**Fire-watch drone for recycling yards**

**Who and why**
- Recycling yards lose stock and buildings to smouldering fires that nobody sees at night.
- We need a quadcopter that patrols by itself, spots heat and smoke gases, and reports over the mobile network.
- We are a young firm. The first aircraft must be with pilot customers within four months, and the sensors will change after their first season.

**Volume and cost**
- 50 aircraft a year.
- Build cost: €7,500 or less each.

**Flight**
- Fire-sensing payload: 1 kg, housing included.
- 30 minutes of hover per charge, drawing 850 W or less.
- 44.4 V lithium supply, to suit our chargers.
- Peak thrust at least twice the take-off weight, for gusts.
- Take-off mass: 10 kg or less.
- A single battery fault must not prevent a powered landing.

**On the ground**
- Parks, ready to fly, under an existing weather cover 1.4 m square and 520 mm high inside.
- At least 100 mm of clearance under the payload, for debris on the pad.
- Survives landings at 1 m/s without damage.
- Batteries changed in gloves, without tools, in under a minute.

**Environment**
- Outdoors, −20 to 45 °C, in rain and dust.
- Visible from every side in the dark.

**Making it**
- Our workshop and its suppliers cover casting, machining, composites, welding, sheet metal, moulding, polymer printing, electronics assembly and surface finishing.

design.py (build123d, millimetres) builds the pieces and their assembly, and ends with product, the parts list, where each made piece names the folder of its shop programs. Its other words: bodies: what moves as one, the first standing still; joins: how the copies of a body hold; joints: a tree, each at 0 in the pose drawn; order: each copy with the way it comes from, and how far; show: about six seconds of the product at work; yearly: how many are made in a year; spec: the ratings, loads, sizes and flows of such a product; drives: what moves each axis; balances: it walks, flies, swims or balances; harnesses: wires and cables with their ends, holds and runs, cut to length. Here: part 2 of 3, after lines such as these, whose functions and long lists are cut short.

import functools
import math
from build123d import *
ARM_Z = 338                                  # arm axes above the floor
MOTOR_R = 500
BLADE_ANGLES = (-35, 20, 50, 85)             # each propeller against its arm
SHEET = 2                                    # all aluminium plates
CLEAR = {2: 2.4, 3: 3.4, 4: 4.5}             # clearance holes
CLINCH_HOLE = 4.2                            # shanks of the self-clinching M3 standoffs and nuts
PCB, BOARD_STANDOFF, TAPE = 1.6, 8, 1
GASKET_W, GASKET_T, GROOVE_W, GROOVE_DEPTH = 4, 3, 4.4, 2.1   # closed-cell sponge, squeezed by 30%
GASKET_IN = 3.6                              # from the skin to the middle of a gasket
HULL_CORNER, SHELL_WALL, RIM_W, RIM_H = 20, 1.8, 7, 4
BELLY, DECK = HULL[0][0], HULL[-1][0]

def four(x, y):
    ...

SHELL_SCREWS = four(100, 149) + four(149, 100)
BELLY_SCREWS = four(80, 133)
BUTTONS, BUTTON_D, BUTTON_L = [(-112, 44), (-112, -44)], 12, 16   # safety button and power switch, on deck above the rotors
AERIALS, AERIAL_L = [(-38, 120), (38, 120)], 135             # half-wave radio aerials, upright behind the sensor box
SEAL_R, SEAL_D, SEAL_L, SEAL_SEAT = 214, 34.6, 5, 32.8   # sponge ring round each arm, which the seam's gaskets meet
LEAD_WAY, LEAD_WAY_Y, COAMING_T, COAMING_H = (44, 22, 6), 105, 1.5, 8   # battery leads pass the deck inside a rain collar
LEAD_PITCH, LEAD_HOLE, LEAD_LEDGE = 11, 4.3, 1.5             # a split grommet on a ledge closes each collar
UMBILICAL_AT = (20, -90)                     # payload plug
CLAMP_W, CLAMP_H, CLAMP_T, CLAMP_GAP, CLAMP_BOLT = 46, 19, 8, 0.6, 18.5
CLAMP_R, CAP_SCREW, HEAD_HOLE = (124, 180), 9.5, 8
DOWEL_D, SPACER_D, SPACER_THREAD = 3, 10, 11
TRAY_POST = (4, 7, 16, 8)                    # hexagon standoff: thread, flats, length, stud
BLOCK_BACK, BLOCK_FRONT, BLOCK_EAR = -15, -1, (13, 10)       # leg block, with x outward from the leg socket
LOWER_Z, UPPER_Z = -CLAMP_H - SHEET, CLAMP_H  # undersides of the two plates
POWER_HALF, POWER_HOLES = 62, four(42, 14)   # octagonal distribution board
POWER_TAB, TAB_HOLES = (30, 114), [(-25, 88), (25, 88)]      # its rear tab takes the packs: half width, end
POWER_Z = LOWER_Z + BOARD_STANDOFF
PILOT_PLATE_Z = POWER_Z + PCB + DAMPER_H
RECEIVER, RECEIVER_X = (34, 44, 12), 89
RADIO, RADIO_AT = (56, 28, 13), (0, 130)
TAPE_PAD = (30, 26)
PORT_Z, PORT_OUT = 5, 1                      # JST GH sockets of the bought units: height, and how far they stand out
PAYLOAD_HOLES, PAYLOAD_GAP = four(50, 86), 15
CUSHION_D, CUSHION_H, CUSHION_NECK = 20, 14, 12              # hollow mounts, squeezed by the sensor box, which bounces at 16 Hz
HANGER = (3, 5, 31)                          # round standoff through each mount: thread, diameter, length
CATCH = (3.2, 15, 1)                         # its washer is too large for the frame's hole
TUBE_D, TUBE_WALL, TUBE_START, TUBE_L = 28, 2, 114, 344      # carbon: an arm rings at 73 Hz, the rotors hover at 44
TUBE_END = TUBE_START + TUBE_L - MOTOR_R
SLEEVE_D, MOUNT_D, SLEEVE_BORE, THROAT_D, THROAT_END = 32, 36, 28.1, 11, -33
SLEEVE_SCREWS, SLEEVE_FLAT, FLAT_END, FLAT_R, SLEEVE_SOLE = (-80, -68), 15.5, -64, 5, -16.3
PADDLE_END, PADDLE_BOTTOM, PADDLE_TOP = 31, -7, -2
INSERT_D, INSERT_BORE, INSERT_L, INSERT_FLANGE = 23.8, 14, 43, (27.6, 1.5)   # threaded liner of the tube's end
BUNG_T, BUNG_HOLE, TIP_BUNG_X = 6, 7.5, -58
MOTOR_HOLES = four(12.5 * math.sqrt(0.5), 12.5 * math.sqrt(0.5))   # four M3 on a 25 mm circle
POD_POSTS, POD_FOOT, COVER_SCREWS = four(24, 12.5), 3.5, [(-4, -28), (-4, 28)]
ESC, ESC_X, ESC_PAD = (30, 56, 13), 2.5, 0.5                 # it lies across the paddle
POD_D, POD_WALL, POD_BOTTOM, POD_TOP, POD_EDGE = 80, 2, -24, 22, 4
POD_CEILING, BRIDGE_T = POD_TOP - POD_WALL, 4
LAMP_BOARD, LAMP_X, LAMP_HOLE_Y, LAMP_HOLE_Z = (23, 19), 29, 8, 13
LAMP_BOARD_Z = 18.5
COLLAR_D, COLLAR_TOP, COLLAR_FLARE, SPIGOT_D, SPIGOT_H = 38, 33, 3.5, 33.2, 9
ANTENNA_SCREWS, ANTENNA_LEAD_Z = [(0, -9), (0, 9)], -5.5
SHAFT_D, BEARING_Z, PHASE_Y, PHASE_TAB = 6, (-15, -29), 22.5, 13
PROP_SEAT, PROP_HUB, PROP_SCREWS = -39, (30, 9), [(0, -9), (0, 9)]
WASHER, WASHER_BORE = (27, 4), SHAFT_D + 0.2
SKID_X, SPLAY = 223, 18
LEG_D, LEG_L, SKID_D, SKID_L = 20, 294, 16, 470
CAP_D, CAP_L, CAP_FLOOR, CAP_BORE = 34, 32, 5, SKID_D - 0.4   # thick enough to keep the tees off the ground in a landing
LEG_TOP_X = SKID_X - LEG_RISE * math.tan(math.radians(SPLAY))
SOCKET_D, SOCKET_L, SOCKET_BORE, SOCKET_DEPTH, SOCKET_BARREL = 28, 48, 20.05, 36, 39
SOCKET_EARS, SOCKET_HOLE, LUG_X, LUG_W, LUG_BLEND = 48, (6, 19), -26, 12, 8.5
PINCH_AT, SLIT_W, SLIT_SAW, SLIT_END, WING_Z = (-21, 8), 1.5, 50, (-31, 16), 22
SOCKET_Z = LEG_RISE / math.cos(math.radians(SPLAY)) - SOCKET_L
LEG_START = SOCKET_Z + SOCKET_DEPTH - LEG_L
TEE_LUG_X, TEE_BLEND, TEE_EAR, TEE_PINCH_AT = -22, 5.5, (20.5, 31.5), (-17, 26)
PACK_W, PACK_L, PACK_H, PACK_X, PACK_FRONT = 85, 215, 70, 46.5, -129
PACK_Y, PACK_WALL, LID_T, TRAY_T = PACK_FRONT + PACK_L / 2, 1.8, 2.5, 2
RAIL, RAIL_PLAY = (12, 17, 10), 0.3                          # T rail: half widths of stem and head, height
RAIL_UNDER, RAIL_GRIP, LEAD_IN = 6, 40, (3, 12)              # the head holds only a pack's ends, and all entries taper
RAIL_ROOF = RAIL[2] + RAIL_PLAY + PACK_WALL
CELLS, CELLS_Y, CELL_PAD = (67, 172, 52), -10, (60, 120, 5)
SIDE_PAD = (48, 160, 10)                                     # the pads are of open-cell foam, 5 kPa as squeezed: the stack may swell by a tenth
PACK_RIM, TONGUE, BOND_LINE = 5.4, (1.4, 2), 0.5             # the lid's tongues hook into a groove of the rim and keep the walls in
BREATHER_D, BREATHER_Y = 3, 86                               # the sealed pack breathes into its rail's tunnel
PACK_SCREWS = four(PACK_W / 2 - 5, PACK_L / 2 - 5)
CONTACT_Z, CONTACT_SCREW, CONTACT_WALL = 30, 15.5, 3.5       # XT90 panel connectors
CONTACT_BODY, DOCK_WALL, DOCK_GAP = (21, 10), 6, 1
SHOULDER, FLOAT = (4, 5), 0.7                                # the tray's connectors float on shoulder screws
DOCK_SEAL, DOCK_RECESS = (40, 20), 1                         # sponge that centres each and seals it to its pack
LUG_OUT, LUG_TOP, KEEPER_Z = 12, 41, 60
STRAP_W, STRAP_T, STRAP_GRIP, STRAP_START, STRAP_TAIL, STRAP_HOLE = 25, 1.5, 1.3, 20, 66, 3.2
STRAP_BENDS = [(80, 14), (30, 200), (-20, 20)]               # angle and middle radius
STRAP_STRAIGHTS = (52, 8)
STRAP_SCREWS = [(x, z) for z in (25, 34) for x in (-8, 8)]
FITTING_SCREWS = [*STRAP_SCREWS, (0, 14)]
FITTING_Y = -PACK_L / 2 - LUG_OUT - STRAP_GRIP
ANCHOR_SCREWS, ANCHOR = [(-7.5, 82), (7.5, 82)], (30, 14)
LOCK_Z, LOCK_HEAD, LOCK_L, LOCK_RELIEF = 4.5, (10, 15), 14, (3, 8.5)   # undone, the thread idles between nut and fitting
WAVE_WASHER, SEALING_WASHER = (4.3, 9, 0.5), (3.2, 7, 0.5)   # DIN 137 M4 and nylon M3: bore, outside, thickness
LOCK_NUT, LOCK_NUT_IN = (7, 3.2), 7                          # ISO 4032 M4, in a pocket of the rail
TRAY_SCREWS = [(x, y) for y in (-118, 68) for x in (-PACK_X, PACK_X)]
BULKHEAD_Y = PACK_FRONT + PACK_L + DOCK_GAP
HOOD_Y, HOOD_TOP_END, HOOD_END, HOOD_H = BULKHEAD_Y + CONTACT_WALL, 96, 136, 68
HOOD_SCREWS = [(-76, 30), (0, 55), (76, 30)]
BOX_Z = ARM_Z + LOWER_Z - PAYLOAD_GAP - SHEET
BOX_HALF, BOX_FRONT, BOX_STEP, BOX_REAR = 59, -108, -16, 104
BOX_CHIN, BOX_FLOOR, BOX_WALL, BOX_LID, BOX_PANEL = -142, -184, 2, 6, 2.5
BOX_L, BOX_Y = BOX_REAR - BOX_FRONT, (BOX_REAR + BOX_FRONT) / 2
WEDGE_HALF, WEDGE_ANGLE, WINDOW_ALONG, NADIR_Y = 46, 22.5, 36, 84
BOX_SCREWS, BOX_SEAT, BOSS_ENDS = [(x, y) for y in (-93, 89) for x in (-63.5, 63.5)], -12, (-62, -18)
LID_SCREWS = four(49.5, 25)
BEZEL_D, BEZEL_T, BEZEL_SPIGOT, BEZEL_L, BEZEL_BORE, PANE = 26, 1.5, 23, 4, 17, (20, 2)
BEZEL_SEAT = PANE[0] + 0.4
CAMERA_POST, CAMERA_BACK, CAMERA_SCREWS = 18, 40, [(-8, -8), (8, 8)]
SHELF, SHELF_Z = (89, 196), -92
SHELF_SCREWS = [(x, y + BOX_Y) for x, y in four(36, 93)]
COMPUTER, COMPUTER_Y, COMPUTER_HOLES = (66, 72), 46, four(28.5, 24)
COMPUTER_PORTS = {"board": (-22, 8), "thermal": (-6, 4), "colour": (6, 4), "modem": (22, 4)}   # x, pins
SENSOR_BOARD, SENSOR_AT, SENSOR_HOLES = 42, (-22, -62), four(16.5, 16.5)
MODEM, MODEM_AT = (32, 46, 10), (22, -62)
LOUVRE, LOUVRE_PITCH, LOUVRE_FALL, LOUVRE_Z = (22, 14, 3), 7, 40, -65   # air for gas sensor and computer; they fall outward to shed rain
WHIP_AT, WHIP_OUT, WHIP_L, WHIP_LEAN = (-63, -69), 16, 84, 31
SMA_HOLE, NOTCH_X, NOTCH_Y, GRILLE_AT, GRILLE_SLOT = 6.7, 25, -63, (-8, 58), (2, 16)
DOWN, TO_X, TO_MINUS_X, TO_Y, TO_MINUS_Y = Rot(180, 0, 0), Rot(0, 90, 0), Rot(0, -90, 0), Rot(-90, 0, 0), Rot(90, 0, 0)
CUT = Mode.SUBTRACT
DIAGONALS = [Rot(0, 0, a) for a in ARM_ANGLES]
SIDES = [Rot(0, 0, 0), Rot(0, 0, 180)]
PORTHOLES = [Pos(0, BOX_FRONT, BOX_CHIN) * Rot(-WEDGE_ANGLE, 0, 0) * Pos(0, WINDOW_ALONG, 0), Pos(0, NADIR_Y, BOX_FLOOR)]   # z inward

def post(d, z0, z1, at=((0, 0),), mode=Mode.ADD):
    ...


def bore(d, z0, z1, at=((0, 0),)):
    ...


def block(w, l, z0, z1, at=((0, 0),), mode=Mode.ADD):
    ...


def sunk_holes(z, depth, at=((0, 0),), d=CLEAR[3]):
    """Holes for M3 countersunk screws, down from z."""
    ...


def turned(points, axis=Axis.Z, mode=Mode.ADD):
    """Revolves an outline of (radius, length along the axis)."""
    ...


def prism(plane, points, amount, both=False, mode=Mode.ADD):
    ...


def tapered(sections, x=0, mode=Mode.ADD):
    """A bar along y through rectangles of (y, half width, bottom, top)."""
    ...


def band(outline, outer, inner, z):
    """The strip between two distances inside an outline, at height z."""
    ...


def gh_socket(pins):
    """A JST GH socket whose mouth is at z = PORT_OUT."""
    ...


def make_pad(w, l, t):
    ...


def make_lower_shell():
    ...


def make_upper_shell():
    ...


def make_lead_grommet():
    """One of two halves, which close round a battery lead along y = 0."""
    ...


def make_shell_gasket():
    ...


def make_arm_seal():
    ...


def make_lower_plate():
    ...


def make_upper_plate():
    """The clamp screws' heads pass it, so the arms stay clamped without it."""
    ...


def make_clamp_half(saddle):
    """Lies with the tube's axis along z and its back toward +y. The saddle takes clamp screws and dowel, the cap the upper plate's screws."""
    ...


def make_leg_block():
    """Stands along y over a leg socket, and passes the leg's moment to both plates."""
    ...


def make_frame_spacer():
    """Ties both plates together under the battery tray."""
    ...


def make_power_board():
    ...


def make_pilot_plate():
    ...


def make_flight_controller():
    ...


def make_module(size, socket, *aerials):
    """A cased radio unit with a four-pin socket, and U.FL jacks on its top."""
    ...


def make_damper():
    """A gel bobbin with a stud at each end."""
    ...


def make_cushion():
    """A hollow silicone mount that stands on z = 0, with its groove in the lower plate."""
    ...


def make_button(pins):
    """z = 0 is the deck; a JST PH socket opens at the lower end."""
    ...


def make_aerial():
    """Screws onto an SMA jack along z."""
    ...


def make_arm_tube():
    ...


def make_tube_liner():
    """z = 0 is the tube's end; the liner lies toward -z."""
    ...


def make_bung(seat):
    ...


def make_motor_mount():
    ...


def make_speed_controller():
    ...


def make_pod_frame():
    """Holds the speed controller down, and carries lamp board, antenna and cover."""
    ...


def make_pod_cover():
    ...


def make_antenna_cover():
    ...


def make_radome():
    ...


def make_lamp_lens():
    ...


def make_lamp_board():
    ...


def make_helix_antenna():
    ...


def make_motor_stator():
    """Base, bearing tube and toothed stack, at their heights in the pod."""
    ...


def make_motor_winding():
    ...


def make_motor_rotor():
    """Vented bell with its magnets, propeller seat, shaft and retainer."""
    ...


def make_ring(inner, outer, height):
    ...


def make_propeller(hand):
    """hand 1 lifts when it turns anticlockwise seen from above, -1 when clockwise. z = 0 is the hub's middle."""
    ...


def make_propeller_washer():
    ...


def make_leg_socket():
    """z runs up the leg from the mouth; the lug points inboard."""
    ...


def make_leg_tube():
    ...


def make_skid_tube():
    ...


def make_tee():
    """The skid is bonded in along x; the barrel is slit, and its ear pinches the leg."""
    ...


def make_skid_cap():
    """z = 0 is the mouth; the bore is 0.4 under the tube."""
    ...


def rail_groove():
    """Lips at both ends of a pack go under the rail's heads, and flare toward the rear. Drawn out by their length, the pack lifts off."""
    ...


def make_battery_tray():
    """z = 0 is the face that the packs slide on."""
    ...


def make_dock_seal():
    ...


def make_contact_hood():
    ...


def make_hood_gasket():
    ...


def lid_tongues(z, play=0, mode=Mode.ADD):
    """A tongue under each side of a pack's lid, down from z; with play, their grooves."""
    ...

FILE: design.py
def make_battery_case():
    top, end = PACK_H - LID_T, PACK_L / 2
    with BuildPart() as case:
        with BuildSketch():
            RectangleRounded(PACK_W, PACK_L, 3)
        extrude(amount=top)
        block(PACK_W - 2 * PACK_WALL, PACK_L - 2 * PACK_WALL, PACK_WALL, top - RIM_H, mode=CUT)
        block(PACK_W - 2 * PACK_RIM, PACK_L - 2 * PACK_RIM, PACK_WALL, top, mode=CUT)
        lid_tongues(top, BOND_LINE, CUT)
        tunnel, (ease, run) = RAIL[1] + RAIL_PLAY + PACK_WALL, LEAD_IN
        tapered([(-end, tunnel, 0, RAIL_ROOF), (end - run, tunnel, 0, RAIL_ROOF), (end, tunnel + ease, 0, RAIL_ROOF + ease)])
        block(PACK_W - 2, 2, 1, RAIL_ROOF + 9, [(0, CELLS_Y + side * (CELLS[1] / 2 + 1.3)) for side in (-1, 1)])   # ribs round the cells
        block(PACK_W - 2, 2, 1, RAIL_ROOF, [(0, CELLS_Y + y) for y in (-60, 0, 60)])
        block(8, 8, top - 12, top, PACK_SCREWS)
        bore(4, top - 7, top, PACK_SCREWS)
        with Locations(Pos(0, end, CONTACT_Z) * TO_Y):
            block(46, 18, -CONTACT_WALL, 0)
            block(*(size + 1 for size in CONTACT_BODY), -CONTACT_WALL, 0, mode=CUT)
            sunk_holes(0, CONTACT_WALL, CONTACT_SCREWS)
        front, half, low = Plane.XZ.offset(end), STRAP_W / 2, RAIL[2] + RAIL_PLAY
        prism(front, [(3 - half, low), (half - 3, low), (half, STRAP_START), (half, LUG_TOP), (-half, LUG_TOP), (-half, STRAP_START)], LUG_OUT + STRAP_GRIP)
        with Locations(front):
            block(STRAP_W + 1, LUG_TOP - STRAP_START + 1, LUG_OUT, LUG_OUT + 2, [(0, (LUG_TOP + STRAP_START) / 2)], CUT)
            bore(2.3, LUG_OUT - 8, LUG_OUT + STRAP_GRIP, FITTING_SCREWS)
            block(STRAP_W + 7, 3.5, 0, LUG_OUT + 4.5, [(0, KEEPER_Z)])        # keeper round the handle
            block(STRAP_W + 2, 3.5, 0, LUG_OUT + 2.2, [(0, KEEPER_Z)], CUT)
        for side in (-1, 1):                                 # gussets under the keeper
            prism(Plane.YZ.offset(side * (half + 2.25)), [(-end, KEEPER_Z), (-end - LUG_OUT - 4, KEEPER_Z), (-end, KEEPER_Z - 8)], 1.25, True)
        rail_groove()
        bore(BREATHER_D, 0, RAIL_ROOF, [(0, BREATHER_Y)])
        prism(Plane.YZ, [(end - 3, 0), (end, 0), (end, 1.5)], PACK_W, True, CUT)
    return case.part


def make_battery_lid():
    with BuildPart() as lid:
        with BuildSketch():
            RectangleRounded(PACK_W, PACK_L, 3)
        extrude(amount=LID_T)
        chamfer(lid.edges().group_by(Axis.Z)[-1], 0.6)
        lid_tongues(0)
        post(8, -6, 0, ANCHOR_SCREWS)
        bore(2.3, -4.8, LID_T, ANCHOR_SCREWS)
        sunk_holes(LID_T, LID_T, PACK_SCREWS, 3.8)
    return lid.part


def make_cell_block():
    """Twelve pouch cells on edge, with the protection board across their tabs."""
    w, l, h = CELLS
    with BuildPart() as cells:
        block(w, l, 0, h)
        block(0.8, l - 14, h - 3, h, [((k - 5) * w / 12, -7) for k in range(11)], CUT)
        block(w, 3, h - 6, h, [(0, l / 2 - 12.5)], CUT)
    return cells.part


def make_contact(nose):
    """An XT90 panel connector, with z = 0 on the wall's back and +z through the wall: the pack's has the nose, the tray's the shroud."""
    with BuildPart() as contact:
        with BuildSketch():
            SlotOverall(40, 13)
        extrude(amount=-5 if nose else 0.1 - SHOULDER[1])
        if nose:
            block(*CONTACT_BODY, -8, CONTACT_WALL)
            block(18.4, 7.6, 0, CONTACT_WALL + 10.5)
            chamfer(contact.edges().group_by(Axis.Z)[-1], 0.8)
            bore(4.5, CONTACT_WALL + 1, CONTACT_WALL + 11, [(-LEAD_PITCH / 2, 0), (LEAD_PITCH / 2, 0)])
            bore(3, -5, 0, CONTACT_SCREWS)
        else:
            block(*CONTACT_BODY, -16, DOCK_WALL)
            block(18.8, 8, DOCK_WALL - 10.5, DOCK_WALL, mode=CUT)
            chamfer(contact.faces().sort_by(Axis.Z)[-1].inner_wires()[0].edges(), 0.6)
            post(4.5, DOCK_WALL - 11, DOCK_WALL - 1.5, [(-LEAD_PITCH / 2, 0), (LEAD_PITCH / 2, 0)])
            bore(SHOULDER[0] + 2 * FLOAT, -SHOULDER[1], 0, CONTACT_SCREWS)
    return contact.part


def strap_straights():
    """The handle's four straights; the third is as long as it takes to come down on the lid."""
    z, heading = STRAP_START, 90
    for length, (turn, radius) in zip((*STRAP_STRAIGHTS, 0), STRAP_BENDS):
        a, b = math.radians(heading), math.radians(heading - turn)
        z += length * math.sin(a) + math.copysign(radius, turn) * (math.cos(b) - math.cos(a))
        heading -= turn
    return (*STRAP_STRAIGHTS, (z - PACK_H - STRAP_T / 2) / math.sin(math.radians(-STRAP_BENDS[-1][0])), STRAP_TAIL)


STRAP_Y = -PACK_L / 2 - LUG_OUT - STRAP_T / 2


def make_handle():
    with BuildPart() as handle:
        with BuildLine(Plane.XY) as middle:
            at, way = Vector(STRAP_Y, STRAP_START), Vector(0, 1)
            for length, bend in zip(strap_straights(), (*STRAP_BENDS, None)):
                at = Line(at, at + way * length) @ 1
                if bend:
                    arc = JernArc(at, way, bend[1], -bend[0])
                    at, way = arc @ 1, arc % 1
        with BuildSketch(Plane.XY.offset(STRAP_START)):
            with Locations((0, STRAP_Y)):
                Rectangle(STRAP_W, STRAP_T)
        sweep(path=middle.wire().moved(Plane.YZ.location))
        with Locations(Plane.XZ.offset(-STRAP_Y)):
            bore(STRAP_HOLE, -2, 2, STRAP_SCREWS)
        bore(STRAP_HOLE, PACK_H - 1, PACK_H + 3, ANCHOR_SCREWS)
    return handle.part


def make_handle_fitting():
    """Clamps the handle. Its tongue is tapped, so the loosened lock screw stays in it; tight, the screw's neck lies in that thread."""
    half = STRAP_W / 2 + 0.5
    with BuildPart() as fitting:
        with BuildSketch() as outline:
            Polygon((-6, -1), (6, -1), (half, STRAP_START), (half, LUG_TOP), (-half, LUG_TOP), (-half, STRAP_START), align=None)
            fillet(outline.vertices(), 3)
        extrude(amount=SHEET)
        bore(CLEAR[3], 0, SHEET, FITTING_SCREWS)
        bore(4, 0, SHEET, [(0, LOCK_Z)])
    return fitting.part


def make_handle_anchor():
    with BuildPart() as anchor:
        with BuildSketch():
            RectangleRounded(*ANCHOR, 3)
        extrude(amount=SHEET)
        bore(CLEAR[3], 0, SHEET, [(x, 0) for x, _ in ANCHOR_SCREWS])
    return anchor.part


def make_lock_screw():
    r, h, (neck, relief) = LOCK_HEAD[0] / 2, LOCK_HEAD[1], LOCK_RELIEF
    with BuildPart() as screw:
        turned([(0, -LOCK_L), (1.5, -LOCK_L), (2, 0.5 - LOCK_L), (2, -relief), (neck / 2, -relief), (neck / 2, 0), (r - 0.5, 0), (r, 0.5), (r, h), (0, h)])
    return screw.part


# ================================================================ Sensor box
def box_outline(more=0):
    with BuildSketch() as outline:
        with Locations((0, BOX_Y)):
            RectangleRounded(2 * (BOX_HALF + more), BOX_L + 2 * more, 8 + more)
    return outline.face()


def box_body(wall):
    front, rear, step, chin, floor = BOX_FRONT + wall, BOX_REAR - wall, BOX_STEP + wall, BOX_CHIN + wall, BOX_FLOOR + wall
    tip, heel = BOX_FRONT + 1.5 * wall, BOX_STEP + 1.5 * wall

    def slope(y):
        return BOX_CHIN - (y - BOX_FRONT) * math.tan(math.radians(WEDGE_ANGLE)) + wall / math.cos(math.radians(WEDGE_ANGLE))

    with BuildPart() as body:
        prism(Plane.YZ, [(front, -BOX_LID), (front, chin), (step, chin), (step, floor), (rear, floor), (rear, -BOX_LID)], BOX_HALF - wall, True)
        fillet([e for e in body.edges().filter_by(Axis.Z) if e.length > 100], 3 - wall)
        prism(Plane.YZ, [(tip, slope(tip)), (heel, slope(heel)), (heel, chin + 1), (tip, chin + 1)], WEDGE_HALF - wall, True)
    return body.part


def make_sensor_housing():
    outside, room = box_body(0), box_body(BOX_WALL)
    mouth, groove = box_outline(-RIM_W), band(box_outline(), GASKET_IN - GROOVE_W / 2, GASKET_IN + GROOVE_W / 2, -BOX_LID)
    with BuildPart() as housing:
        add(outside)
        for k, end in enumerate(BOSS_ENDS):                  # screw pillars on the side walls
            with BuildSketch(Plane.XY.offset(end)):
                SlotCenterPoint((0, BOX_SCREWS[2 * k][1]), BOX_SCREWS[2 * k], 10)
            extrude(amount=-BOX_LID - end)
        add(room, mode=CUT)
        block(2 * BOX_HALF - 3, BOX_L - 3, -BOX_LID - RIM_H, -BOX_LID, [(0, BOX_Y)])
        extrude(mouth, BOX_LID + RIM_H, dir=(0, 0, -1), mode=CUT)
        block(13, 9, -BOX_LID - 8, -BOX_LID, [(x + math.copysign(2.5, x), y) for x, y in LID_SCREWS])
        extrude(groove, GROOVE_DEPTH, dir=(0, 0, -1), mode=CUT)
        bore(4, -BOX_LID - 6, -BOX_LID, LID_SCREWS)
        bore(6.6, BOSS_ENDS[0], BOX_SEAT, BOX_SCREWS)
        bore(3.8, BOX_SEAT, 0, BOX_SCREWS)
        block(10, 17, SHELF_Z - 8, SHELF_Z, [(x, y + math.copysign(3.5, y)) for x, y in SHELF_SCREWS])
        bore(4, SHELF_Z - 6, SHELF_Z, SHELF_SCREWS)
        with Locations(*PORTHOLES):
            posts = [(-CAMERA_POST, 0), (CAMERA_POST, 0)]
            post(BEZEL_D + 3, 1, BEZEL_L)
            post(9, 1, CAMERA_BACK, posts)
            bore(4, CAMERA_BACK - 6, CAMERA_BACK, posts)
            bore(BEZEL_SPIGOT + 0.5, -1, BEZEL_L + 1)
        with Locations(PORTHOLES[0] * Pos(36, 33, 0)):       # sniffing port, which also drains the wedge
            post(11, -1, 1)
            bore(7, -1, 0)
            bore(2.5, -1, 4)
        for y, z in ((BOX_FRONT, BOX_CHIN), (BOX_STEP, BOX_FLOOR)):   # notches along the lower edges
            block(4, 2, z + 1, z + (11 if y == BOX_FRONT else 3.5), [(-NOTCH_X, y), (NOTCH_X, y)], CUT)
        block(2, 4, BOX_CHIN + 1, BOX_CHIN + 11, [(-BOX_HALF, NOTCH_Y), (BOX_HALF, NOTCH_Y)], CUT)
        block(*GRILLE_SLOT, BOX_FLOOR, BOX_FLOOR + BOX_WALL, [(GRILLE_AT[0] + 4 * k, GRILLE_AT[1]) for k in range(-2, 3)], CUT)
        with Locations(Plane.YZ.offset(BOX_HALF)):           # SMA bulkhead
            bore(6.7, -4, 1, [WHIP_AT])
        for wall in (Pos(0, BOX_REAR, LOUVRE_Z), Pos(-BOX_HALF, SENSOR_AT[1] + 10, LOUVRE_Z) * Rot(0, 0, 90)):
            with Locations(wall * Pos(0, -3.5, 0)):
                Box(54, 5, 7 * LOUVRE_PITCH)
                with Locations(*[(x, 0, k * LOUVRE_PITCH) for x in (-13, 13) for k in range(-2, 3)]):
                    Box(*LOUVRE, rotation=(-LOUVRE_FALL, 0, 0), mode=CUT)
        bore(3, BOX_FLOOR, BOX_FLOOR + BOX_WALL, [(6 - BOX_HALF, BOX_REAR - 6)])   # drain
    return housing.part


def make_box_gasket():
    strip = band(box_outline(), GASKET_IN - GASKET_W / 2, GASKET_IN + GASKET_W / 2, 0)
    with BuildPart() as gasket:
        extrude(strip, GASKET_T, dir=(0, 0, 1))
    return gasket.part


def make_box_lid():
    recess = box_outline(-1)
    with BuildPart() as lid:
        with BuildSketch():
            with Locations((0, BOX_Y)):
                RectangleRounded(2 * BOX_HALF + 6, BOX_L + 6, 5)
            for x, y in BOX_SCREWS[::2]:
                SlotCenterPoint((0, y), (x, y), 11)
        extrude(amount=-BOX_LID)
        extrude(recess, BOX_LID - BOX_PANEL, dir=(0, 0, -1), mode=CUT)
        block(2, BOX_L, -BOX_LID, 0, [(-36, BOX_Y), (36, BOX_Y)])             # ribs and drains
        block(2 * BOX_HALF, 2, -BOX_LID, 0, [(0, -38), (0, 38)])
        block(6, BOX_L + 8, BOX_PANEL - BOX_LID, 0, [(x, BOX_Y + 6) for x in (-41, 0, 41)], CUT)
        block(4, 10, BOX_PANEL - BOX_LID, 0, [(0, BOX_FRONT)], CUT)
        bore(3.8, -BOX_LID, 0, BOX_SCREWS)
        bore(3.6, -BOX_LID, 0, LID_SCREWS)
        block(11.7, 9.7, -BOX_LID, 0, [UMBILICAL_AT], CUT)
    return lid.part


def make_payload_socket():
    """A Micro-Fit panel socket; z = 0 is the face of the panel."""
    with BuildPart() as socket:
        block(11.2, 9.2, -10, 7)
        block(17, 13, 0, 1.5)
        block(9.8, 7.8, -1, 7, mode=CUT)
    return socket.part


def make_payload_plate():
    with BuildPart() as plate:
        with BuildSketch() as outline:
            with Locations((0, BOX_Y)):
                RectangleRounded(2 * BOX_HALF + 6, BOX_L + 6, 5)
            for x, y in BOX_SCREWS[::2]:
                SlotCenterPoint((0, y), (x, y), 14)
            RectangleRounded(104, 150, 10, mode=CUT)
            with Locations((0, BOX_Y)):
                RectangleRounded(84, BOX_L - 14, 10, mode=CUT)
        extrude(amount=SHEET)
        bore(CLEAR[3], 0, SHEET, PAYLOAD_HOLES)
        bore(CLINCH_HOLE, 0, SHEET, BOX_SCREWS)
    return plate.part


def make_bezel():
    """z = 0 is the housing's outside; the pane drops in from behind."""
    r, spigot, seat = BEZEL_D / 2, BEZEL_SPIGOT / 2, BEZEL_SEAT / 2
    with BuildPart() as bezel:
        turned([(BEZEL_BORE / 2, -BEZEL_T), (r, -BEZEL_T), (r, 0), (spigot, 0), (spigot, BEZEL_L - 0.4), (spigot - 0.4, BEZEL_L), (seat, BEZEL_L), (seat, 0), (BEZEL_BORE / 2, 0)])
    return bezel.part


def make_pane():
    with BuildPart() as pane:
        post(PANE[0], 0, PANE[1])
        chamfer(pane.edges().filter_by(GeomType.CIRCLE), 0.3)
    return pane.part


def make_camera(side):
    """z = 0 is its back; the lens looks toward -z."""
    with BuildPart() as camera:
        block(side, side, -14, 0)
        fillet(camera.edges().filter_by(Axis.Z), 1.5)
        turned([(0, -14), (8, -14), (8, -28), (9.5, -29), (9.5, -36), (7, -36), (6, -35), (0, -35.6)])
        with Locations((0, 0, SHEET)):
            gh_socket(4)
        bore(2, -5, 0, CAMERA_SCREWS)
    return camera.part


def make_camera_bracket():
    with BuildPart() as bracket:
        with BuildSketch():
            RectangleRounded(2 * CAMERA_POST + 10, 24, 4)
            RectangleRounded(10, 7.5, 1, mode=CUT)
        extrude(amount=SHEET)
        bore(CLEAR[2], 0, SHEET, CAMERA_SCREWS)
        bore(CLEAR[3], 0, SHEET, [(-CAMERA_POST, 0), (CAMERA_POST, 0)])
    return bracket.part


SHELF_STANDOFFS = [(x, y + COMPUTER_Y) for x, y in COMPUTER_HOLES] + [(x + SENSOR_AT[0], y + SENSOR_AT[1]) for x, y in SENSOR_HOLES]


def make_box_shelf():
    with BuildPart() as shelf:
        with BuildSketch():
            with Locations((0, BOX_Y)):
                RectangleRounded(*SHELF, 5)
            with Locations((0, -13)):
                RectangleRounded(70, 46, 8, mode=CUT)
            with Locations((0, COMPUTER_Y + 6)):
                RectangleRounded(42, 62, 8, mode=CUT)
        extrude(amount=SHEET)
        bore(3.8, 0, SHEET, SHELF_SCREWS)
        bore(CLINCH_HOLE, 0, SHEET, SHELF_STANDOFFS)
    return shelf.part


def make_sensor_board():
    with BuildPart() as board:
        block(SENSOR_BOARD, SENSOR_BOARD, 0, PCB)
        bore(3.2, 0, PCB, SENSOR_HOLES)
    return board.part


def make_computer():
    """Carrier board, module, finned sink and fan."""
    w, l = COMPUTER
    with BuildPart() as unit:
        block(w, l, 0, PCB)
        block(46, 56, PCB, 22, [(0, 5)])
        block(2.5, 56, 10, 22, [(x, 5) for x in range(-20, 21, 4)], CUT)
        block(40, 40, 22, 30, [(0, 5)])
        bore(37, 24, 30, [(0, 5)])
        post(16, 24, 29, [(0, 5)])
        for x, pins in COMPUTER_PORTS.values():
            with Locations(Pos(x, -l / 2, PCB + 2.7) * TO_MINUS_Y):
                gh_socket(pins)
        bore(3.3, 0, PCB, COMPUTER_HOLES)
    return unit.part


def make_sma_jack():
    """z = 0 is the wall's outside."""
    with BuildPart() as jack:
        with BuildSketch(Plane.XY.offset(-BOX_WALL)):
            RegularPolygon(4, 6, major_radius=False)
        extrude(amount=-2)
        post(6.35, -BOX_WALL, 8)
        post(3, -8, -BOX_WALL)
    return jack.part


def make_whip():
    """Screws on along z; the rod hangs from its knuckle toward -y."""
    with BuildPart() as rod:
        turned([(0, -4), (2.5, -4), (3.6, -2.5), (3.6, 16), (2.8, 20), (2.2, WHIP_L - 1), (1.2, WHIP_L), (0, WHIP_L)])
    with BuildPart() as whip:
        post(9.5, 3, 11)
        post(6, 11, WHIP_OUT)
        with Locations(Pos(0, 0, WHIP_OUT) * TO_MINUS_Y):
            add(rod.part)
        bore(6.35, 3, 8)
    return whip.part


# ================================================================ Standard parts
def make_screw(kind, d, length):
    r = d / 2
    head = {"cap": [(0.75 * d + 0.5 - 0.1 * (d == 2), 0), (0.75 * d + 0.5 - 0.1 * (d == 2), 0.9 * d), (0.8 * d, d), (0, d)],
            "button": [(0.95 * d, 0), (0.95 * d, 0.08 * d), (0.86 * d, 0.22 * d), (0.39 * d, 0.55 * d), (0, 0.55 * d)],
            "pan": [(0.95 * d, 0), (0.95 * d, 0.48 * d), (0.64 * d, 0.82 * d), (0, 0.82 * d)],
            "sunk": [(1.12 * d, 0), (0, 0)]}[kind]
    tip = [(0.1 * d, -length), (r, 0.8 * d - length)] if kind == "pan" else [(0.39 * d, -length), (r, 0.12 * d - length)]
    top = head[-1][1]
    with BuildPart() as screw:
        turned([(0, -length), *tip, (r, -0.62 * d * (kind == "sunk")), *head])
        with BuildSketch(Plane.XY.offset(top)):
            if kind == "pan":
                Rectangle(d, 0.22 * d)
                Rectangle(0.22 * d, d)
            else:
                RegularPolygon((0.39 if kind == "cap" else 0.32) * d, 6, major_radius=False)
        extrude(amount=-0.4 * d, mode=CUT)
    return screw.part


def make_wing_screw():
    with BuildPart() as screw:
        turned([(0, -6), (1.6, -6), (2, -5.6), (2, 0), (4, 0), (3, 6), (0, 6)])
        with BuildSketch(Plane.XZ):
            for side in (-1, 1):
                SlotCenterPoint((side * 3.8, 5.5), (side * 6, 7.5), 6)
        extrude(amount=0.9, both=True)
    return screw.part


def make_nut(d, flats, height):
    with BuildPart() as nut:
        with BuildSketch():
            RegularPolygon(flats / 2, 6, major_radius=False)
        extrude(amount=height)
        bore(d, 0, height)
    return nut.part


def make_standoff(d, flats, length, stud):
    with BuildPart() as standoff:
        with BuildSketch():
            RegularPolygon(flats / 2, 6, major_radius=False)
        extrude(amount=length)
        post(d, -stud, 0)
        bore(d, length - stud, length)
    return standoff.part


def make_shoulder_screw():
    """z = 0 is the shoulder's end."""
    d, length = SHOULDER
    with BuildPart() as screw:
        post(3, -4, 0)
        post(d, 0, length)
        post(7, length, length + 3)
        with BuildSketch(Plane.XY.offset(length + 3)):
            RegularPolygon(1, 6, major_radius=False)
        extrude(amount=-2, mode=CUT)
    return screw.part


def make_insert(d, length):
    with BuildPart() as insert:
        post(d + 1, -length, 0)
        bore(d, -length, 0)
    return insert.part


def make_clinch_nut():
    with BuildPart() as nut:
        turned([(1.5, -0.9), (2.1, -0.9), (2.1, 0), (3.15, 0), (3.15, 1.5), (1.5, 1.5)])
    return nut.part


# ================================================================ Places
BODY = Pos(0, 0, ARM_Z)
ARMS = [BODY * turn for turn in DIAGONALS]
PODS = [arm * Pos(MOTOR_R, 0, 0) for arm in ARMS]
ROTORS = [pod * Rot(0, 0, a) for pod, a in zip(PODS, BLADE_ANGLES)]
CLAMPS = [arm * Pos(r, 0, 0) for arm in ARMS for r in CLAMP_R]
LEGS = [side * Pos(SKID_X, 0, CAP_D / 2) * Rot(0, -SPLAY, 0) for side in SIDES]
SOCKETS = [leg * Pos(0, 0, SOCKET_Z) for leg in LEGS]
TEES = [leg * Rot(0, 0, 90) for leg in LEGS]
TRAY = BODY * Pos(0, 0, DECK + TRAY_T)
PACKS = [TRAY * Pos(x, PACK_Y, 0) for x in (-PACK_X, PACK_X)]
PACK_ENDS = [pack * Pos(0, PACK_L / 2, CONTACT_Z) * TO_Y for pack in PACKS]
DOCKS = [TRAY * Pos(x, BULKHEAD_Y, CONTACT_Z) * TO_MINUS_Y for x in (-PACK_X, PACK_X)]
FITTINGS = [pack * Pos(0, FITTING_Y, 0) * TO_MINUS_Y for pack in PACKS]
BOX = Pos(0, 0, BOX_Z)
WINDOWS = [BOX * port for port in PORTHOLES]
WHIP = BOX * Plane.YZ.offset(BOX_HALF).location * Pos(*WHIP_AT)
UMBILICAL = BOX * Pos(*UMBILICAL_AT, BOX_PANEL - BOX_LID)
PILOT_PLACE = BODY * Pos(0, 0, PILOT_PLATE_Z + SHEET + TAPE)
RECEIVERS = [BODY * side * Pos(RECEIVER_X, 0, TAPE - CLAMP_H) for side in SIDES[::-1]]
RADIO_PLACE = BODY * Pos(*RADIO_AT, TAPE - CLAMP_H)
MODEM_PLACE = BOX * Pos(*MODEM_AT, SHELF_Z + SHEET + TAPE)
COMPUTER_PLACE = BOX * Pos(0, COMPUTER_Y, SHELF_Z + BOARD_STANDOFF)
RECEIVER_PORT, RECEIVER_JACK = Pos(-4, -6, RECEIVER[2]) * Rot(0, 0, 90), (-9, 15)
RADIO_PORT, RADIO_JACKS = Pos(0, -8, RADIO[2]), [(-16, 6), (16, 6)]
SMA_JACKS = [WHIP, *(BODY * Pos(*at, BELLY) * DOWN for at in AERIALS)]
SWITCHES = [BODY * Pos(*at, DECK) for at in BUTTONS]
MODEM_PORT, MODEM_JACK = Pos(0, MODEM[1] / 2, PORT_Z) * TO_Y, (-9, -1)
CLAMP_BOLTS, CONTACT_SCREWS = [(0, -CLAMP_BOLT), (0, CLAMP_BOLT)], [(-CONTACT_SCREW, 0), (CONTACT_SCREW, 0)]
CAMERA_POSTS = [(-CAMERA_POST, 0), (CAMERA_POST, 0)]
BLOCK_BOLTS, SOCKET_SCREWS = (four(LEG_TOP_X + side * SOCKET_HOLE[0], SOCKET_HOLE[1]) for side in (-1, 1))


def spots(frames, at=((0, 0),), z=0, way=Location()):
    """The places of a pattern at height z, in each of the frames."""
    return [frame * Pos(x, y, z) * way for frame in frames for x, y in at]


if __name__ == "__main__":
    m3x6, m3x8, m3x16, m4x8, m4x12 = (make_screw("button", d, l) for d, l in ((3, 6), (3, 8), (3, 16), (4, 8), (4, 12)))
    cap2x6, cap3x20, cap4x12, cap4x20, cap4x30, cap4x50 = (make_screw("cap", d, l) for d, l in ((2, 6), (3, 20), (4, 12), (4, 20), (4, 30), (4, 50)))
    sunk3x8, sunk3x10, pan2, pan3 = make_screw("sunk", 3, 8), make_screw("sunk", 3, 10), make_screw("pan", 2.2, 6.5), make_screw("pan", 2.9, 9.5)
    insert3, rail_nut, clinch, wing = make_insert(3, 4), make_nut(4, *LOCK_NUT), make_clinch_nut(), make_wing_screw()
    standoff3, standoff4, shoulder_screw, nut3 = make_ring(3, CLINCH_HOLE, BOARD_STANDOFF), make_standoff(*TRAY_POST), make_shoulder_screw(), make_nut(3, 5.5, 2.4)
    leg_block, hanger, catch, button_nut = make_leg_block(), make_ring(*HANGER), make_ring(*CATCH), make_nut(BUTTON_D, 14, 2)
    sma_jack, sma_nut, aerial = make_sma_jack(), make_nut(6.35, 8, 2), make_aerial()
    lead_grommet, dock_seal, side_pad = make_lead_grommet(), make_dock_seal(), make_pad(*SIDE_PAD)
    with BuildPart() as dowel:
        post(DOWEL_D, 0, 8)
        chamfer(dowel.edges().filter_by(GeomType.CIRCLE), 0.3)
    saddle, clamp_cap, spacer, shell_gasket = make_clamp_half(True), make_clamp_half(False), make_frame_spacer(), make_shell_gasket()
    pilot_damper, payload_damper, tape = make_damper(), make_cushion(), make_pad(*TAPE_PAD, TAPE)
    receiver = make_module(RECEIVER, RECEIVER_PORT, RECEIVER_JACK)
    arm_tube, liner, mount, root_bung, tip_bung = make_arm_tube(), make_tube_liner(), make_motor_mount(), make_bung(TUBE_D - 2 * TUBE_WALL), make_bung(INSERT_BORE)
    esc, esc_pad, pod_frame, lamp_board, lens = make_speed_controller(), make_pad(ESC[0], MOUNT_D - 1, ESC_PAD), make_pod_frame(), make_lamp_board(), make_lamp_lens()
    pod_cover, antenna_cover, radome, helix = make_pod_cover(), make_antenna_cover(), make_radome(), make_helix_antenna()
    stator, winding, rotor, outer_ring, inner_ring = make_motor_stator(), make_motor_winding(), make_motor_rotor(), make_ring(9, 15, 5), make_ring(SHAFT_D, 8.9, 5)
    anticlockwise, clockwise, washer = make_propeller(1), make_propeller(-1), make_propeller_washer()
    leg_socket, leg_tube, skid_tube, tee, skid_cap = make_leg_socket(), make_leg_tube(), make_skid_tube(), make_tee(), make_skid_cap()
    case, pack_lid, cells, cell_pad, pack_contact, tray_contact = make_battery_case(), make_battery_lid(), make_cell_block(), make_pad(*CELL_PAD), make_contact(True), make_contact(False)
    handle, fitting, anchor, lock_screw = make_handle(), make_handle_fitting(), make_handle_anchor(), make_lock_screw()
    arm_seal, wave_washer, sealing_washer = make_arm_seal(), make_ring(*WAVE_WASHER), make_ring(*SEALING_WASHER)
    bezel, pane, bracket = make_bezel(), make_pane(), make_camera_bracket()
    assembly = Compound(children=[
        BODY * Pos(0, 0, LOWER_Z) * make_lower_plate(),  # Lower plate-1
        BODY * Pos(0, 0, UPPER_Z) * make_upper_plate(),  # Upper plate-1
        *[p * DOWN * Plane.YZ.location * saddle for p in CLAMPS],  # Clamp saddle
        *[p * Plane.YZ.location * clamp_cap for p in CLAMPS],  # Clamp cap

        *[p * dowel.part for p in spots(CLAMPS[::2], z=-CLAMP_H)],  # Arm dowel
        *[p * m4x8 for p in spots(CLAMPS, CLAMP_BOLTS, LOWER_Z, DOWN)],  # Saddle screw, thread lock
        *[p * cap4x30 for p in spots(CLAMPS, CLAMP_BOLTS, UPPER_Z)],  # Clamp screw, thread lock
        *[p * m4x8 for p in spots(CLAMPS, [(0, -CAP_SCREW), (0, CAP_SCREW)], UPPER_Z + SHEET)],  # Plate screw, thread lock
        *[p * spacer for p in spots([BODY], TRAY_SCREWS, -CLAMP_H)],  # Frame spacer
        *[p * m4x8 for p in spots([BODY], TRAY_SCREWS, LOWER_Z, DOWN)],  # Spacer screw, thread lock
        *[BODY * side * Pos(LEG_TOP_X, y, -CLAMP_H) * TO_MINUS_Y * leg_block for side in SIDES for y in (-SOCKET_HOLE[1], SOCKET_HOLE[1])],  # Leg block
        *[p * cap4x50 for p in spots([BODY], BLOCK_BOLTS, UPPER_Z + SHEET)],  # Block screw, thread lock
        *[p * standoff4 for p in spots([BODY], TRAY_SCREWS, UPPER_Z + SHEET)],  # Tray standoff
        BODY * make_lower_shell(),  # Lower shell-1
        BODY * make_upper_shell(),  # Upper shell-1
        *[BODY * Rot(0, 0, a) * Pos(0, 0, -GROOVE_DEPTH) * shell_gasket for a in (0, 90, 180, 270)],  # Shell gasket
        *[p * insert3 for p in spots([BODY], BELLY_SCREWS, LOWER_Z)],  # Belly insert
        *[p * m3x6 for p in spots([BODY], BELLY_SCREWS, -CLAMP_H)],  # Belly screw, thread lock
        *[p * insert3 for p in spots([BODY], SHELL_SCREWS, 0, DOWN)],  # Shell insert
        *[p * m3x8 for p in spots([BODY], SHELL_SCREWS, -RIM_H, DOWN)],  # Shell screw, thread lock
        SWITCHES[0] * make_button(2),  # Safety button-1
        SWITCHES[1] * make_button(3),  # Power switch-1
        *[p * button_nut for p in spots(SWITCHES, z=-3, way=DOWN)],  # Button nut
        *[p * standoff3 for p in spots([BODY], POWER_HOLES + TAB_HOLES, LOWER_Z)],  # Board standoff
        BODY * Pos(0, 0, POWER_Z) * make_power_board(),  # Power board-1
        *[p * m3x6 for p in spots([BODY], TAB_HOLES, POWER_Z + PCB)],  # Power board screw, thread lock
        *[p * pilot_damper for p in spots([BODY], POWER_HOLES, POWER_Z + PCB)],  # Controller damper
        BODY * Pos(0, 0, PILOT_PLATE_Z) * make_pilot_plate(),  # Controller plate-1
        *[p * nut3 for p in spots([BODY], POWER_HOLES, PILOT_PLATE_Z + SHEET)],  # Controller nut, thread lock
        *[p * tape for p in spots([PILOT_PLACE], [(-17, 0), (17, 0)], -TAPE) + spots([*RECEIVERS, RADIO_PLACE, MODEM_PLACE], z=-TAPE)],  # Foam tape
        PILOT_PLACE * make_flight_controller(),  # Flight controller-1
        *[p * receiver for p in RECEIVERS],  # Satellite receiver
        RADIO_PLACE * make_module(RADIO, RADIO_PORT, *RADIO_JACKS),  # Radio-1
        *[p * arm_tube for p in spots(ARMS, [(TUBE_START, 0)], way=TO_X)],  # Arm tube
        *[p * arm_seal for p in spots(ARMS, [(SEAL_R, 0)], way=TO_X)],  # Arm seal
        *[p * root_bung for p in spots(ARMS, [(TUBE_START, 0)], way=TO_X)],  # Root grommet
        *[p * liner for p in spots(PODS, [(TUBE_END, 0)], way=TO_X)],  # Tube liner
        *[p * tip_bung for p in spots(PODS, [(TIP_BUNG_X, 0)], way=TO_X)],  # Tip grommet
        *[p * mount for p in PODS],  # Motor mount
        *[pod * Pos(x, side * SLEEVE_FLAT, 0) * Rot(-90 * side, 0, 0) * m3x8 for pod in PODS for side in (-1, 1) for x in SLEEVE_SCREWS],  # Sleeve screw, thread lock
        *[p * stator for p in PODS],  # Motor stator
        *[p * winding for p in PODS],  # Motor winding
        *[p * rotor for p in ROTORS],  # Motor rotor
        *[pod * Pos(0, 0, z) * outer_ring for pod in PODS for z in BEARING_Z],  # Bearing outer ring
        *[pod * Pos(0, 0, z) * inner_ring for pod in PODS for z in BEARING_Z],  # Bearing inner ring
        *[p * sunk3x10 for p in spots(PODS, MOTOR_HOLES, PADDLE_TOP)],  # Stator screw, thread lock
        *[p * anticlockwise for p in spots(ROTORS[::2], z=PROP_SEAT - PROP_HUB[1] / 2)],  # Propeller CCW
        *[p * clockwise for p in spots(ROTORS[1::2], z=PROP_SEAT - PROP_HUB[1] / 2)],  # Propeller CW
        *[p * washer for p in spots(ROTORS, z=PROP_SEAT - PROP_HUB[1], way=DOWN)],  # Hub plate
        *[p * cap3x20 for p in spots(ROTORS, PROP_SCREWS, PROP_SEAT - PROP_HUB[1] - WASHER[1], DOWN)],  # Hub screw, thread lock
        *[p * esc_pad for p in spots(PODS, [(ESC_X, 0)], PADDLE_TOP)],  # Thermal pad
        *[p * esc for p in spots(PODS, [(ESC_X, 0)], PADDLE_TOP + ESC_PAD)],  # Speed controller
        *[p * pod_frame for p in PODS],  # Pod frame
        *[p * m3x8 for p in spots(PODS, POD_POSTS, PADDLE_TOP + POD_FOOT)],  # Pod screw, thread lock
        *[p * insert3 for p in spots(PODS, COVER_SCREWS, POD_CEILING)],  # Pod insert
        *[p * lamp_board for p in spots(PODS, [(LAMP_X, 0)], LAMP_BOARD_Z, Plane.YZ.location)],  # Lamp board
        *[p * pan2 for p in spots(PODS, [(LAMP_X + PCB, -LAMP_HOLE_Y), (LAMP_X + PCB, LAMP_HOLE_Y)], LAMP_HOLE_Z, TO_X)],  # Lamp screw
        *[p * pod_cover for p in PODS[1::2]],  # Pod cover
        *[p * antenna_cover for p in PODS[::2]],  # Antenna pod cover
        *[p * lens for p in PODS],  # Lamp lens
        *[p * m3x6 for p in spots(PODS, COVER_SCREWS, POD_TOP)],  # Cover screw, thread lock
        *[p * radome for p in spots(PODS[::2], z=COLLAR_TOP)],  # Radome
        *[p * helix for p in spots(PODS[::2], z=POD_CEILING)],  # Helix antenna
        *[p * m3x8 for p in spots(PODS[::2], ANTENNA_SCREWS, POD_CEILING - BRIDGE_T, DOWN)],  # Antenna screw, thread lock
        *[p * leg_socket for p in SOCKETS],  # Leg socket
        *[p * cap4x20 for p in spots([BODY], SOCKET_SCREWS, BLOCK_EAR[1] - CLAMP_H)],  # Socket screw, thread lock
        *[p * cap4x12 for p in spots(SOCKETS, [(PINCH_AT[0], -LUG_W / 2)], PINCH_AT[1], TO_MINUS_Y) + spots(TEES, [(TEE_PINCH_AT[0], LUG_W / 2)], TEE_PINCH_AT[1], TO_Y)],  # Pinch screw, thread lock
        *[p * wing for p in spots(SOCKETS, [(SOCKET_D / 2, 0)], WING_Z, TO_X)],  # Wing screw
        *[p * leg_tube for p in spots(LEGS, z=LEG_START)],  # Leg tube
        *[p * tee for p in TEES],  # Tee
        *[p * skid_tube for p in spots(LEGS, [(0, -SKID_L / 2)], way=TO_Y)],  # Skid tube
        *[leg * way * Pos(0, 0, SKID_L / 2 + CAP_FLOOR - CAP_L) * skid_cap for leg in LEGS for way in (TO_MINUS_Y, TO_Y)],  # Skid cap
        TRAY * make_battery_tray(),  # Battery tray-1
        *[p * m4x12 for p in spots([TRAY], TRAY_SCREWS, 1)],  # Tray screw, thread lock
        *[p * rail_nut for p in spots(FITTINGS, [(0, LOCK_Z)], -LOCK_NUT_IN, DOWN * Rot(0, 0, 90))],  # Rail nut
        *[TRAY * Pos(x, LEAD_WAY_Y, COAMING_H - TRAY_T - BUNG_T) * side * lead_grommet for x in (-PACK_X, PACK_X) for side in SIDES],  # Lead grommet
        *[p * tray_contact for p in spots(DOCKS, z=-DOCK_WALL)],  # Tray connector
        *[p * insert3 for p in spots(DOCKS, CONTACT_SCREWS, -DOCK_WALL, DOWN)],  # Tray insert
        *[p * shoulder_screw for p in spots(DOCKS, CONTACT_SCREWS, -DOCK_WALL, DOWN)],  # Shoulder screw, thread lock
        *[p * dock_seal for p in spots(DOCKS, z=-DOCK_RECESS)],  # Dock seal
        *[p * pack_contact for p in spots(PACK_ENDS, z=-CONTACT_WALL)],  # Pack connector
        *[p * sunk3x8 for p in spots(PACK_ENDS, CONTACT_SCREWS)],  # Connector screw, thread lock
        TRAY * make_contact_hood(),  # Hood-1
        TRAY * Pos(0, HOOD_Y + GROOVE_DEPTH, 0) * TO_MINUS_Y * make_hood_gasket(),  # Hood gasket-1
        *[p * insert3 for p in spots([TRAY * Pos(0, HOOD_Y, 0) * TO_MINUS_Y], HOOD_SCREWS)],  # Hood insert
        *[p * sunk3x8 for p in spots([TRAY * Pos(0, BULKHEAD_Y, 0) * TO_MINUS_Y], HOOD_SCREWS)],  # Hood screw, thread lock
        *[p * case for p in PACKS],  # Battery case
        *[p * cells for p in spots(PACKS, [(0, CELLS_Y)], RAIL_ROOF)],  # Cell block
        *[p * cell_pad for p in spots(PACKS, [(0, CELLS_Y)], PACK_H - LID_T - CELL_PAD[2])],  # Cell pad
        *[pack * Pos(0, CELLS_Y, RAIL_ROOF + CELLS[2] / 2) * side * Pos(PACK_WALL - PACK_W / 2, 0) * TO_X * side_pad for pack in PACKS for side in SIDES],  # Side pad
        *[p * pack_lid for p in spots(PACKS, z=PACK_H - LID_T)],  # Battery lid
        *[p * insert3 for p in spots(PACKS, PACK_SCREWS, PACK_H - LID_T)],  # Case insert
        *[p * sunk3x8 for p in spots(PACKS, PACK_SCREWS, PACK_H)],  # Case screw, thread lock
        *[p * handle for p in PACKS],  # Strap
        *[p * fitting for p in FITTINGS],  # Strap fitting
        *[p * pan3 for p in spots(FITTINGS, FITTING_SCREWS, SHEET)],  # Fitting screw
        *[p * anchor for p in spots(PACKS, [(0, ANCHOR_SCREWS[0][1])], PACK_H + STRAP_GRIP)],  # Strap anchor
        *[p * pan3 for p in spots(PACKS, ANCHOR_SCREWS, PACK_H + STRAP_GRIP + SHEET)],  # Anchor screw
        *[p * wave_washer for p in spots(FITTINGS, [(0, LOCK_Z)], SHEET)],  # Lock washer
        *[p * lock_screw for p in spots(FITTINGS, [(0, LOCK_Z)], SHEET + WAVE_WASHER[2])],  # Lock screw
        *[p * payload_damper for p in spots([BODY], PAYLOAD_HOLES, -CLAMP_H)],  # Payload damper
        *[p * hanger for p in spots([BOX], PAYLOAD_HOLES, SHEET)],  # Payload hanger
        *[p * catch for p in spots([BODY], PAYLOAD_HOLES, CUSHION_H - CLAMP_H)],  # Catch washer
        *[p * m3x8 for p in spots([BODY], PAYLOAD_HOLES, CUSHION_H + CATCH[2] - CLAMP_H) + spots([BOX], PAYLOAD_HOLES, 0, DOWN)],  # Damper screw, thread lock
        BOX * make_payload_plate(),  # Payload plate-1
        *[p * clinch for p in spots([BOX], BOX_SCREWS, SHEET)],  # Payload nut
        *[p * m3x16 for p in spots([BOX], BOX_SCREWS, BOX_SEAT, DOWN)],  # Box screw, thread lock
        BOX * make_sensor_housing(),  # Sensor housing-1
        BOX * Pos(0, 0, -BOX_LID - GROOVE_DEPTH) * make_box_gasket(),  # Box gasket-1
        BOX * make_box_lid(),  # Box lid-1
        UMBILICAL * make_payload_socket(),  # Payload socket-1
        *[p * insert3 for p in spots(WINDOWS, CAMERA_POSTS, CAMERA_BACK) + spots([BOX], SHELF_SCREWS, SHELF_Z) + spots([BOX], LID_SCREWS, -BOX_LID)],  # Housing insert
        *[p * m3x6 for p in spots(WINDOWS, CAMERA_POSTS, CAMERA_BACK + SHEET) + spots([BOX], SHELF_SCREWS, SHELF_Z + SHEET)],  # Housing screw, thread lock
        *[p * sealing_washer for p in spots([BOX], LID_SCREWS, BOX_PANEL - BOX_LID)],  # Sealing washer
        *[p * m3x8 for p in spots([BOX], LID_SCREWS, BOX_PANEL - BOX_LID + SEALING_WASHER[2])],  # Lid screw, thread lock
        *[p * bezel for p in WINDOWS],  # Bezel
        WINDOWS[0] * pane,  # Germanium window-1
        WINDOWS[1] * pane,  # Glass window-1
        WINDOWS[0] * Pos(0, 0, CAMERA_BACK) * make_camera(21),  # Thermal camera-1
        WINDOWS[1] * Pos(0, 0, CAMERA_BACK) * make_camera(24),  # Colour camera-1
        *[p * bracket for p in spots(WINDOWS, z=CAMERA_BACK)],  # Camera bracket
        *[p * cap2x6 for p in spots(WINDOWS, CAMERA_SCREWS, CAMERA_BACK + SHEET)],  # Camera screw, thread lock
        BOX * Pos(0, 0, SHELF_Z) * make_box_shelf(),  # Box deck-1
        *[p * standoff3 for p in spots([BOX], SHELF_STANDOFFS, SHELF_Z)],  # Deck standoff
        *[p * m3x6 for p in spots([BOX], SHELF_STANDOFFS, SHELF_Z + BOARD_STANDOFF + PCB)],  # Board screw, thread lock
        COMPUTER_PLACE * make_computer(),  # Computer-1
        BOX * Pos(*SENSOR_AT, SHELF_Z + BOARD_STANDOFF) * make_sensor_board(),  # Sensor board-1
        MODEM_PLACE * make_module(MODEM, MODEM_PORT, MODEM_JACK),  # Modem-1
        *[p * sma_jack for p in SMA_JACKS],  # SMA jack
        *[p * sma_nut for p in SMA_JACKS],  # SMA nut
        *[p * aerial for p in SMA_JACKS[1:]],  # Radio antenna
        WHIP * Rot(0, 0, WHIP_LEAN) * make_whip(),  # Whip antenna-1
    ])


# ================================================================ Product
def some(piece, count, nth=0):
    """The nth set of so many copies of a piece."""
    return [f"{piece}-{nth * count + k + 1}" for k in range(count)]


def point(frame, x=0, y=0, z=0):
    return [round(v, 2) for v in (frame * Pos(x, y, z)).position]


def way(frame, x, y, z):
    return [round(v, 5) for v in ((frame * Pos(x, y, z)).position - frame.position).normalized()]


def put(copies, side=(0, 0, 1), travel=30, frame=BODY):
    return {"put": [copies] if isinstance(copies, str) else copies, "from": way(frame, *side), "travel": travel}


def joined(copies, to, how):
    return [[copy, to, how] for copy in copies]


def made(folder, material, finish):
    return {"folder": folder, "material": material, "finish": finish}


def tapped(d, at, z0, z1, male=False):
    pitch = {2: 0.4, 3: 0.5, 4: 0.7, 6.35: 0.706, 12: 0.75}[d]
    return [{"male": male, "d": d, "pitch": pitch, "from": [x, y, z0], "to": [x, y, z1]} for x, y in at]


def unit(name, grams, finish="black plastic", **more):
    return {"bought": name, "grams": grams, "finish": finish, **more}


BELOW, AXIS = (0, 0, -1), [(0, 0)]
BAR = PLATE = "aluminium 6061-T6"            # 60 HRB: soft enough for stainless self-clinching parts
HARD_PLATE, BLACK, ANODISED, RED = "aluminium 7075-T6", "#1b1c1f plastic", "#17181a anodised", "#c4081e paint"
MOTOR = "brushless outrunner motor 6010, 130 rpm/V, 44.4 V, 24 slots 28 poles, 900 W peak, sensorless"
STANDARD = {
    "ISO7380 M3x6": ["Belly screw, thread lock", "Power board screw, thread lock", "Cover screw, thread lock", "Housing screw, thread lock", "Board screw, thread lock"],
    "ISO7380 M3x8": ["Shell screw, thread lock", "Pod screw, thread lock", "Antenna screw, thread lock", "Lid screw, thread lock", "Sleeve screw, thread lock", "Damper screw, thread lock"],
    "ISO7380 M3x16": ["Box screw, thread lock"],
    "ISO7380 M4x8": ["Saddle screw, thread lock", "Plate screw, thread lock", "Spacer screw, thread lock"],
    "ISO7380 M4x12": ["Tray screw, thread lock"],
    "ISO4762 M2x6": ["Camera screw, thread lock"], "ISO4762 M3x20": ["Hub screw, thread lock"],
    "ISO4762 M4x12": ["Pinch screw, thread lock"], "ISO4762 M4x20": ["Socket screw, thread lock"], "ISO4762 M4x30": ["Clamp screw, thread lock"], "ISO4762 M4x50": ["Block screw, thread lock"],
    "ISO10642 M3x8": ["Connector screw, thread lock", "Hood screw, thread lock", "Case screw, thread lock"], "ISO10642 M3x10": ["Stator screw, thread lock"],
    "TAPPING 2.2x6.5": ["Lamp screw"], "TAPPING 2.9x9.5": ["Fitting screw", "Anchor screw"],
    "INSERT M3x4": ["Belly insert", "Shell insert", "Pod insert", "Tray insert", "Hood insert", "Case insert", "Housing insert"],
    "STANDOFF M3x8": ["Deck standoff"], "CLINCH M3": ["Payload nut"],
    "DIN137 M4": ["Lock washer"], "ISO4032 M3": ["Controller nut, thread lock"], "ISO4032 M4": ["Rail nut"], "ISO2338 3x8": ["Arm dowel"],
}
PIECES = {
    "Lower plate": made("lower_plate", HARD_PLATE, ANODISED), "Upper plate": made("upper_plate", HARD_PLATE, ANODISED),
    "Clamp saddle": made("clamp_saddle", BAR, "aluminium"), "Clamp cap": made("clamp_cap", BAR, "aluminium"),
    "Frame spacer": made("frame_spacer", BAR, "aluminium"), "Leg block": made("leg_block", BAR, "aluminium"), "Controller plate": made("controller_plate", PLATE, "aluminium"),
    "Lower shell": made("lower_shell", "PA12", BLACK), "Upper shell": made("upper_shell", "PA12", BLACK),
    # Gaskets and seals are of closed-cell silicone sponge
    "Shell gasket": made("shell_gasket", "foam", "black foam"), "Arm seal": made("arm_seal", "foam", "black foam"), "Box gasket": made("box_gasket", "foam", "black foam"),
    "Hood gasket": made("hood_gasket", "foam", "black foam"), "Dock seal": made("dock_seal", "foam", "black foam"), "Lead grommet": made("lead_grommet", "rubber EPDM", "black rubber"),
    "Power board": made("power_board", "FR4", "green plastic"), "Lamp board": made("lamp_board", "FR4", "black plastic"), "Sensor board": made("sensor_board", "FR4", "green plastic"),
    "Tube liner": made("tube_liner", BAR, "aluminium"), "Motor mount": made("motor_mount", BAR, ANODISED),
    "Root grommet": made("root_grommet", "rubber EPDM", "black rubber"), "Tip grommet": made("tip_grommet", "rubber EPDM", "black rubber"),
    "Pod frame": made("pod_frame", "PA12", BLACK), "Pod cover": made("pod_cover", "PA12", BLACK), "Antenna pod cover": made("antenna_pod_cover", "PA12", BLACK),
    "Radome": made("radome", "PA12", BLACK), "Lamp lens": made("lamp_lens", "resin", "#ff2a3c plastic"), "Hub plate": made("hub_plate", BAR, ANODISED),
    "Leg socket": made("leg_socket", BAR, ANODISED), "Tee": made("tee", BAR, ANODISED), "Skid cap": made("skid_cap", "rubber EPDM", "black rubber"),
    "Battery tray": made("battery_tray", "PA12", BLACK), "Hood": made("hood", "PA12", BLACK),
    "Battery case": made("battery_case", "PA12", "#24272c plastic"), "Battery lid": made("battery_lid", "PA12", "#24272c plastic"),
    "Cell pad": made("cell_pad", "foam", "dark grey foam"), "Side pad": made("side_pad", "foam", "dark grey foam"), "Strap": made("strap", "fabric", "#d4dc1e fabric"),
    "Strap fitting": made("strap_fitting", HARD_PLATE, ANODISED), "Strap anchor": made("strap_anchor", PLATE, ANODISED),
    "Lock screw": made("lock_screw", "stainless steel 303", "stainless steel"),
    "Payload plate": made("payload_plate", PLATE, ANODISED), "Sensor housing": made("sensor_housing", "PA12", RED), "Box lid": made("box_lid", "PA12", RED),
    "Bezel": made("bezel", BAR, ANODISED), "Camera bracket": made("camera_bracket", PLATE, "aluminium"), "Box deck": made("box_deck", PLATE, "aluminium"),
    # Stock roll-wrapped tube of 110 GPa and 600 MPa; its supplier cuts and drills it
    "Arm tube": unit("carbon fibre tube 28 x 24 x 344", 87, BLACK), "Leg tube": unit("carbon fibre tube 20 x 17 x 294", 40, BLACK), "Skid tube": unit("carbon fibre tube 16 x 12 x 470", 64, BLACK),
    # These five pieces are one bought motor; its balls are not drawn
    "Motor stator": unit(MOTOR, 78, "dark grey steel", threads=tapped(3, MOTOR_HOLES, PADDLE_BOTTOM, PADDLE_BOTTOM - 5.6)),
    "Motor winding": unit(MOTOR, 38, "copper"),
    "Motor rotor": unit(MOTOR, 66, ANODISED, threads=tapped(3, PROP_SCREWS, PROP_SEAT, PROP_SEAT + 9)),
    "Bearing outer ring": unit(MOTOR, 3, "steel"), "Bearing inner ring": unit(MOTOR, 1, "steel"),
    "Propeller CCW": unit("carbon propeller 24 x 7.2 inch, anticlockwise", 60, BLACK), "Propeller CW": unit("carbon propeller 24 x 7.2 inch, clockwise", 60, BLACK),
    "Speed controller": unit("potted brushless speed controller (ESC) 12S 44.4 V 40 A, with settable current and speed limits and leads", 45, "blue plastic"),
    "Thermal pad": unit("self-adhesive thermal pad 35 x 30 x 0.5", 1, "grey rubber", material="silicone"),
    "Foam tape": unit("acrylic foam mounting pad 30 x 26 x 1", 0.6, "grey foam", material="foam"),
    "Flight controller": unit("flight controller with triple IMU, barometer and two power ports, 5 V 2.5 W", 58, "orange plastic"),
    "Satellite receiver": unit("RTK GNSS receiver with CAN, 5 V 1 W", 24, "grey plastic"),
    "Radio": unit("control and telemetry radio 868 MHz with two U.FL aerial jacks, 5 V 2 W", 26, "grey plastic"),
    "Helix antenna": unit("helical GNSS antenna 27.5 x 59, active, with solder feed", 22, "white plastic", threads=tapped(3, ANTENNA_SCREWS, 0, 6)),
    "Safety button": unit("sealed latching push-button switch, M12 x 0.75 bush, 60 V 0.1 A, with JST PH socket", 7, "red plastic", threads=tapped(BUTTON_D, AXIS, 0, -BUTTON_L, True)),
    "Power switch": unit("sealed latching changeover push-button switch, M12 x 0.75 bush, 60 V 0.1 A, with JST PH socket", 7, threads=tapped(BUTTON_D, AXIS, 0, -BUTTON_L, True)),
    "Button nut": unit("panel nut M12 x 0.75", 0.9, "blackened steel", threads=tapped(BUTTON_D, AXIS, 0, 2)),
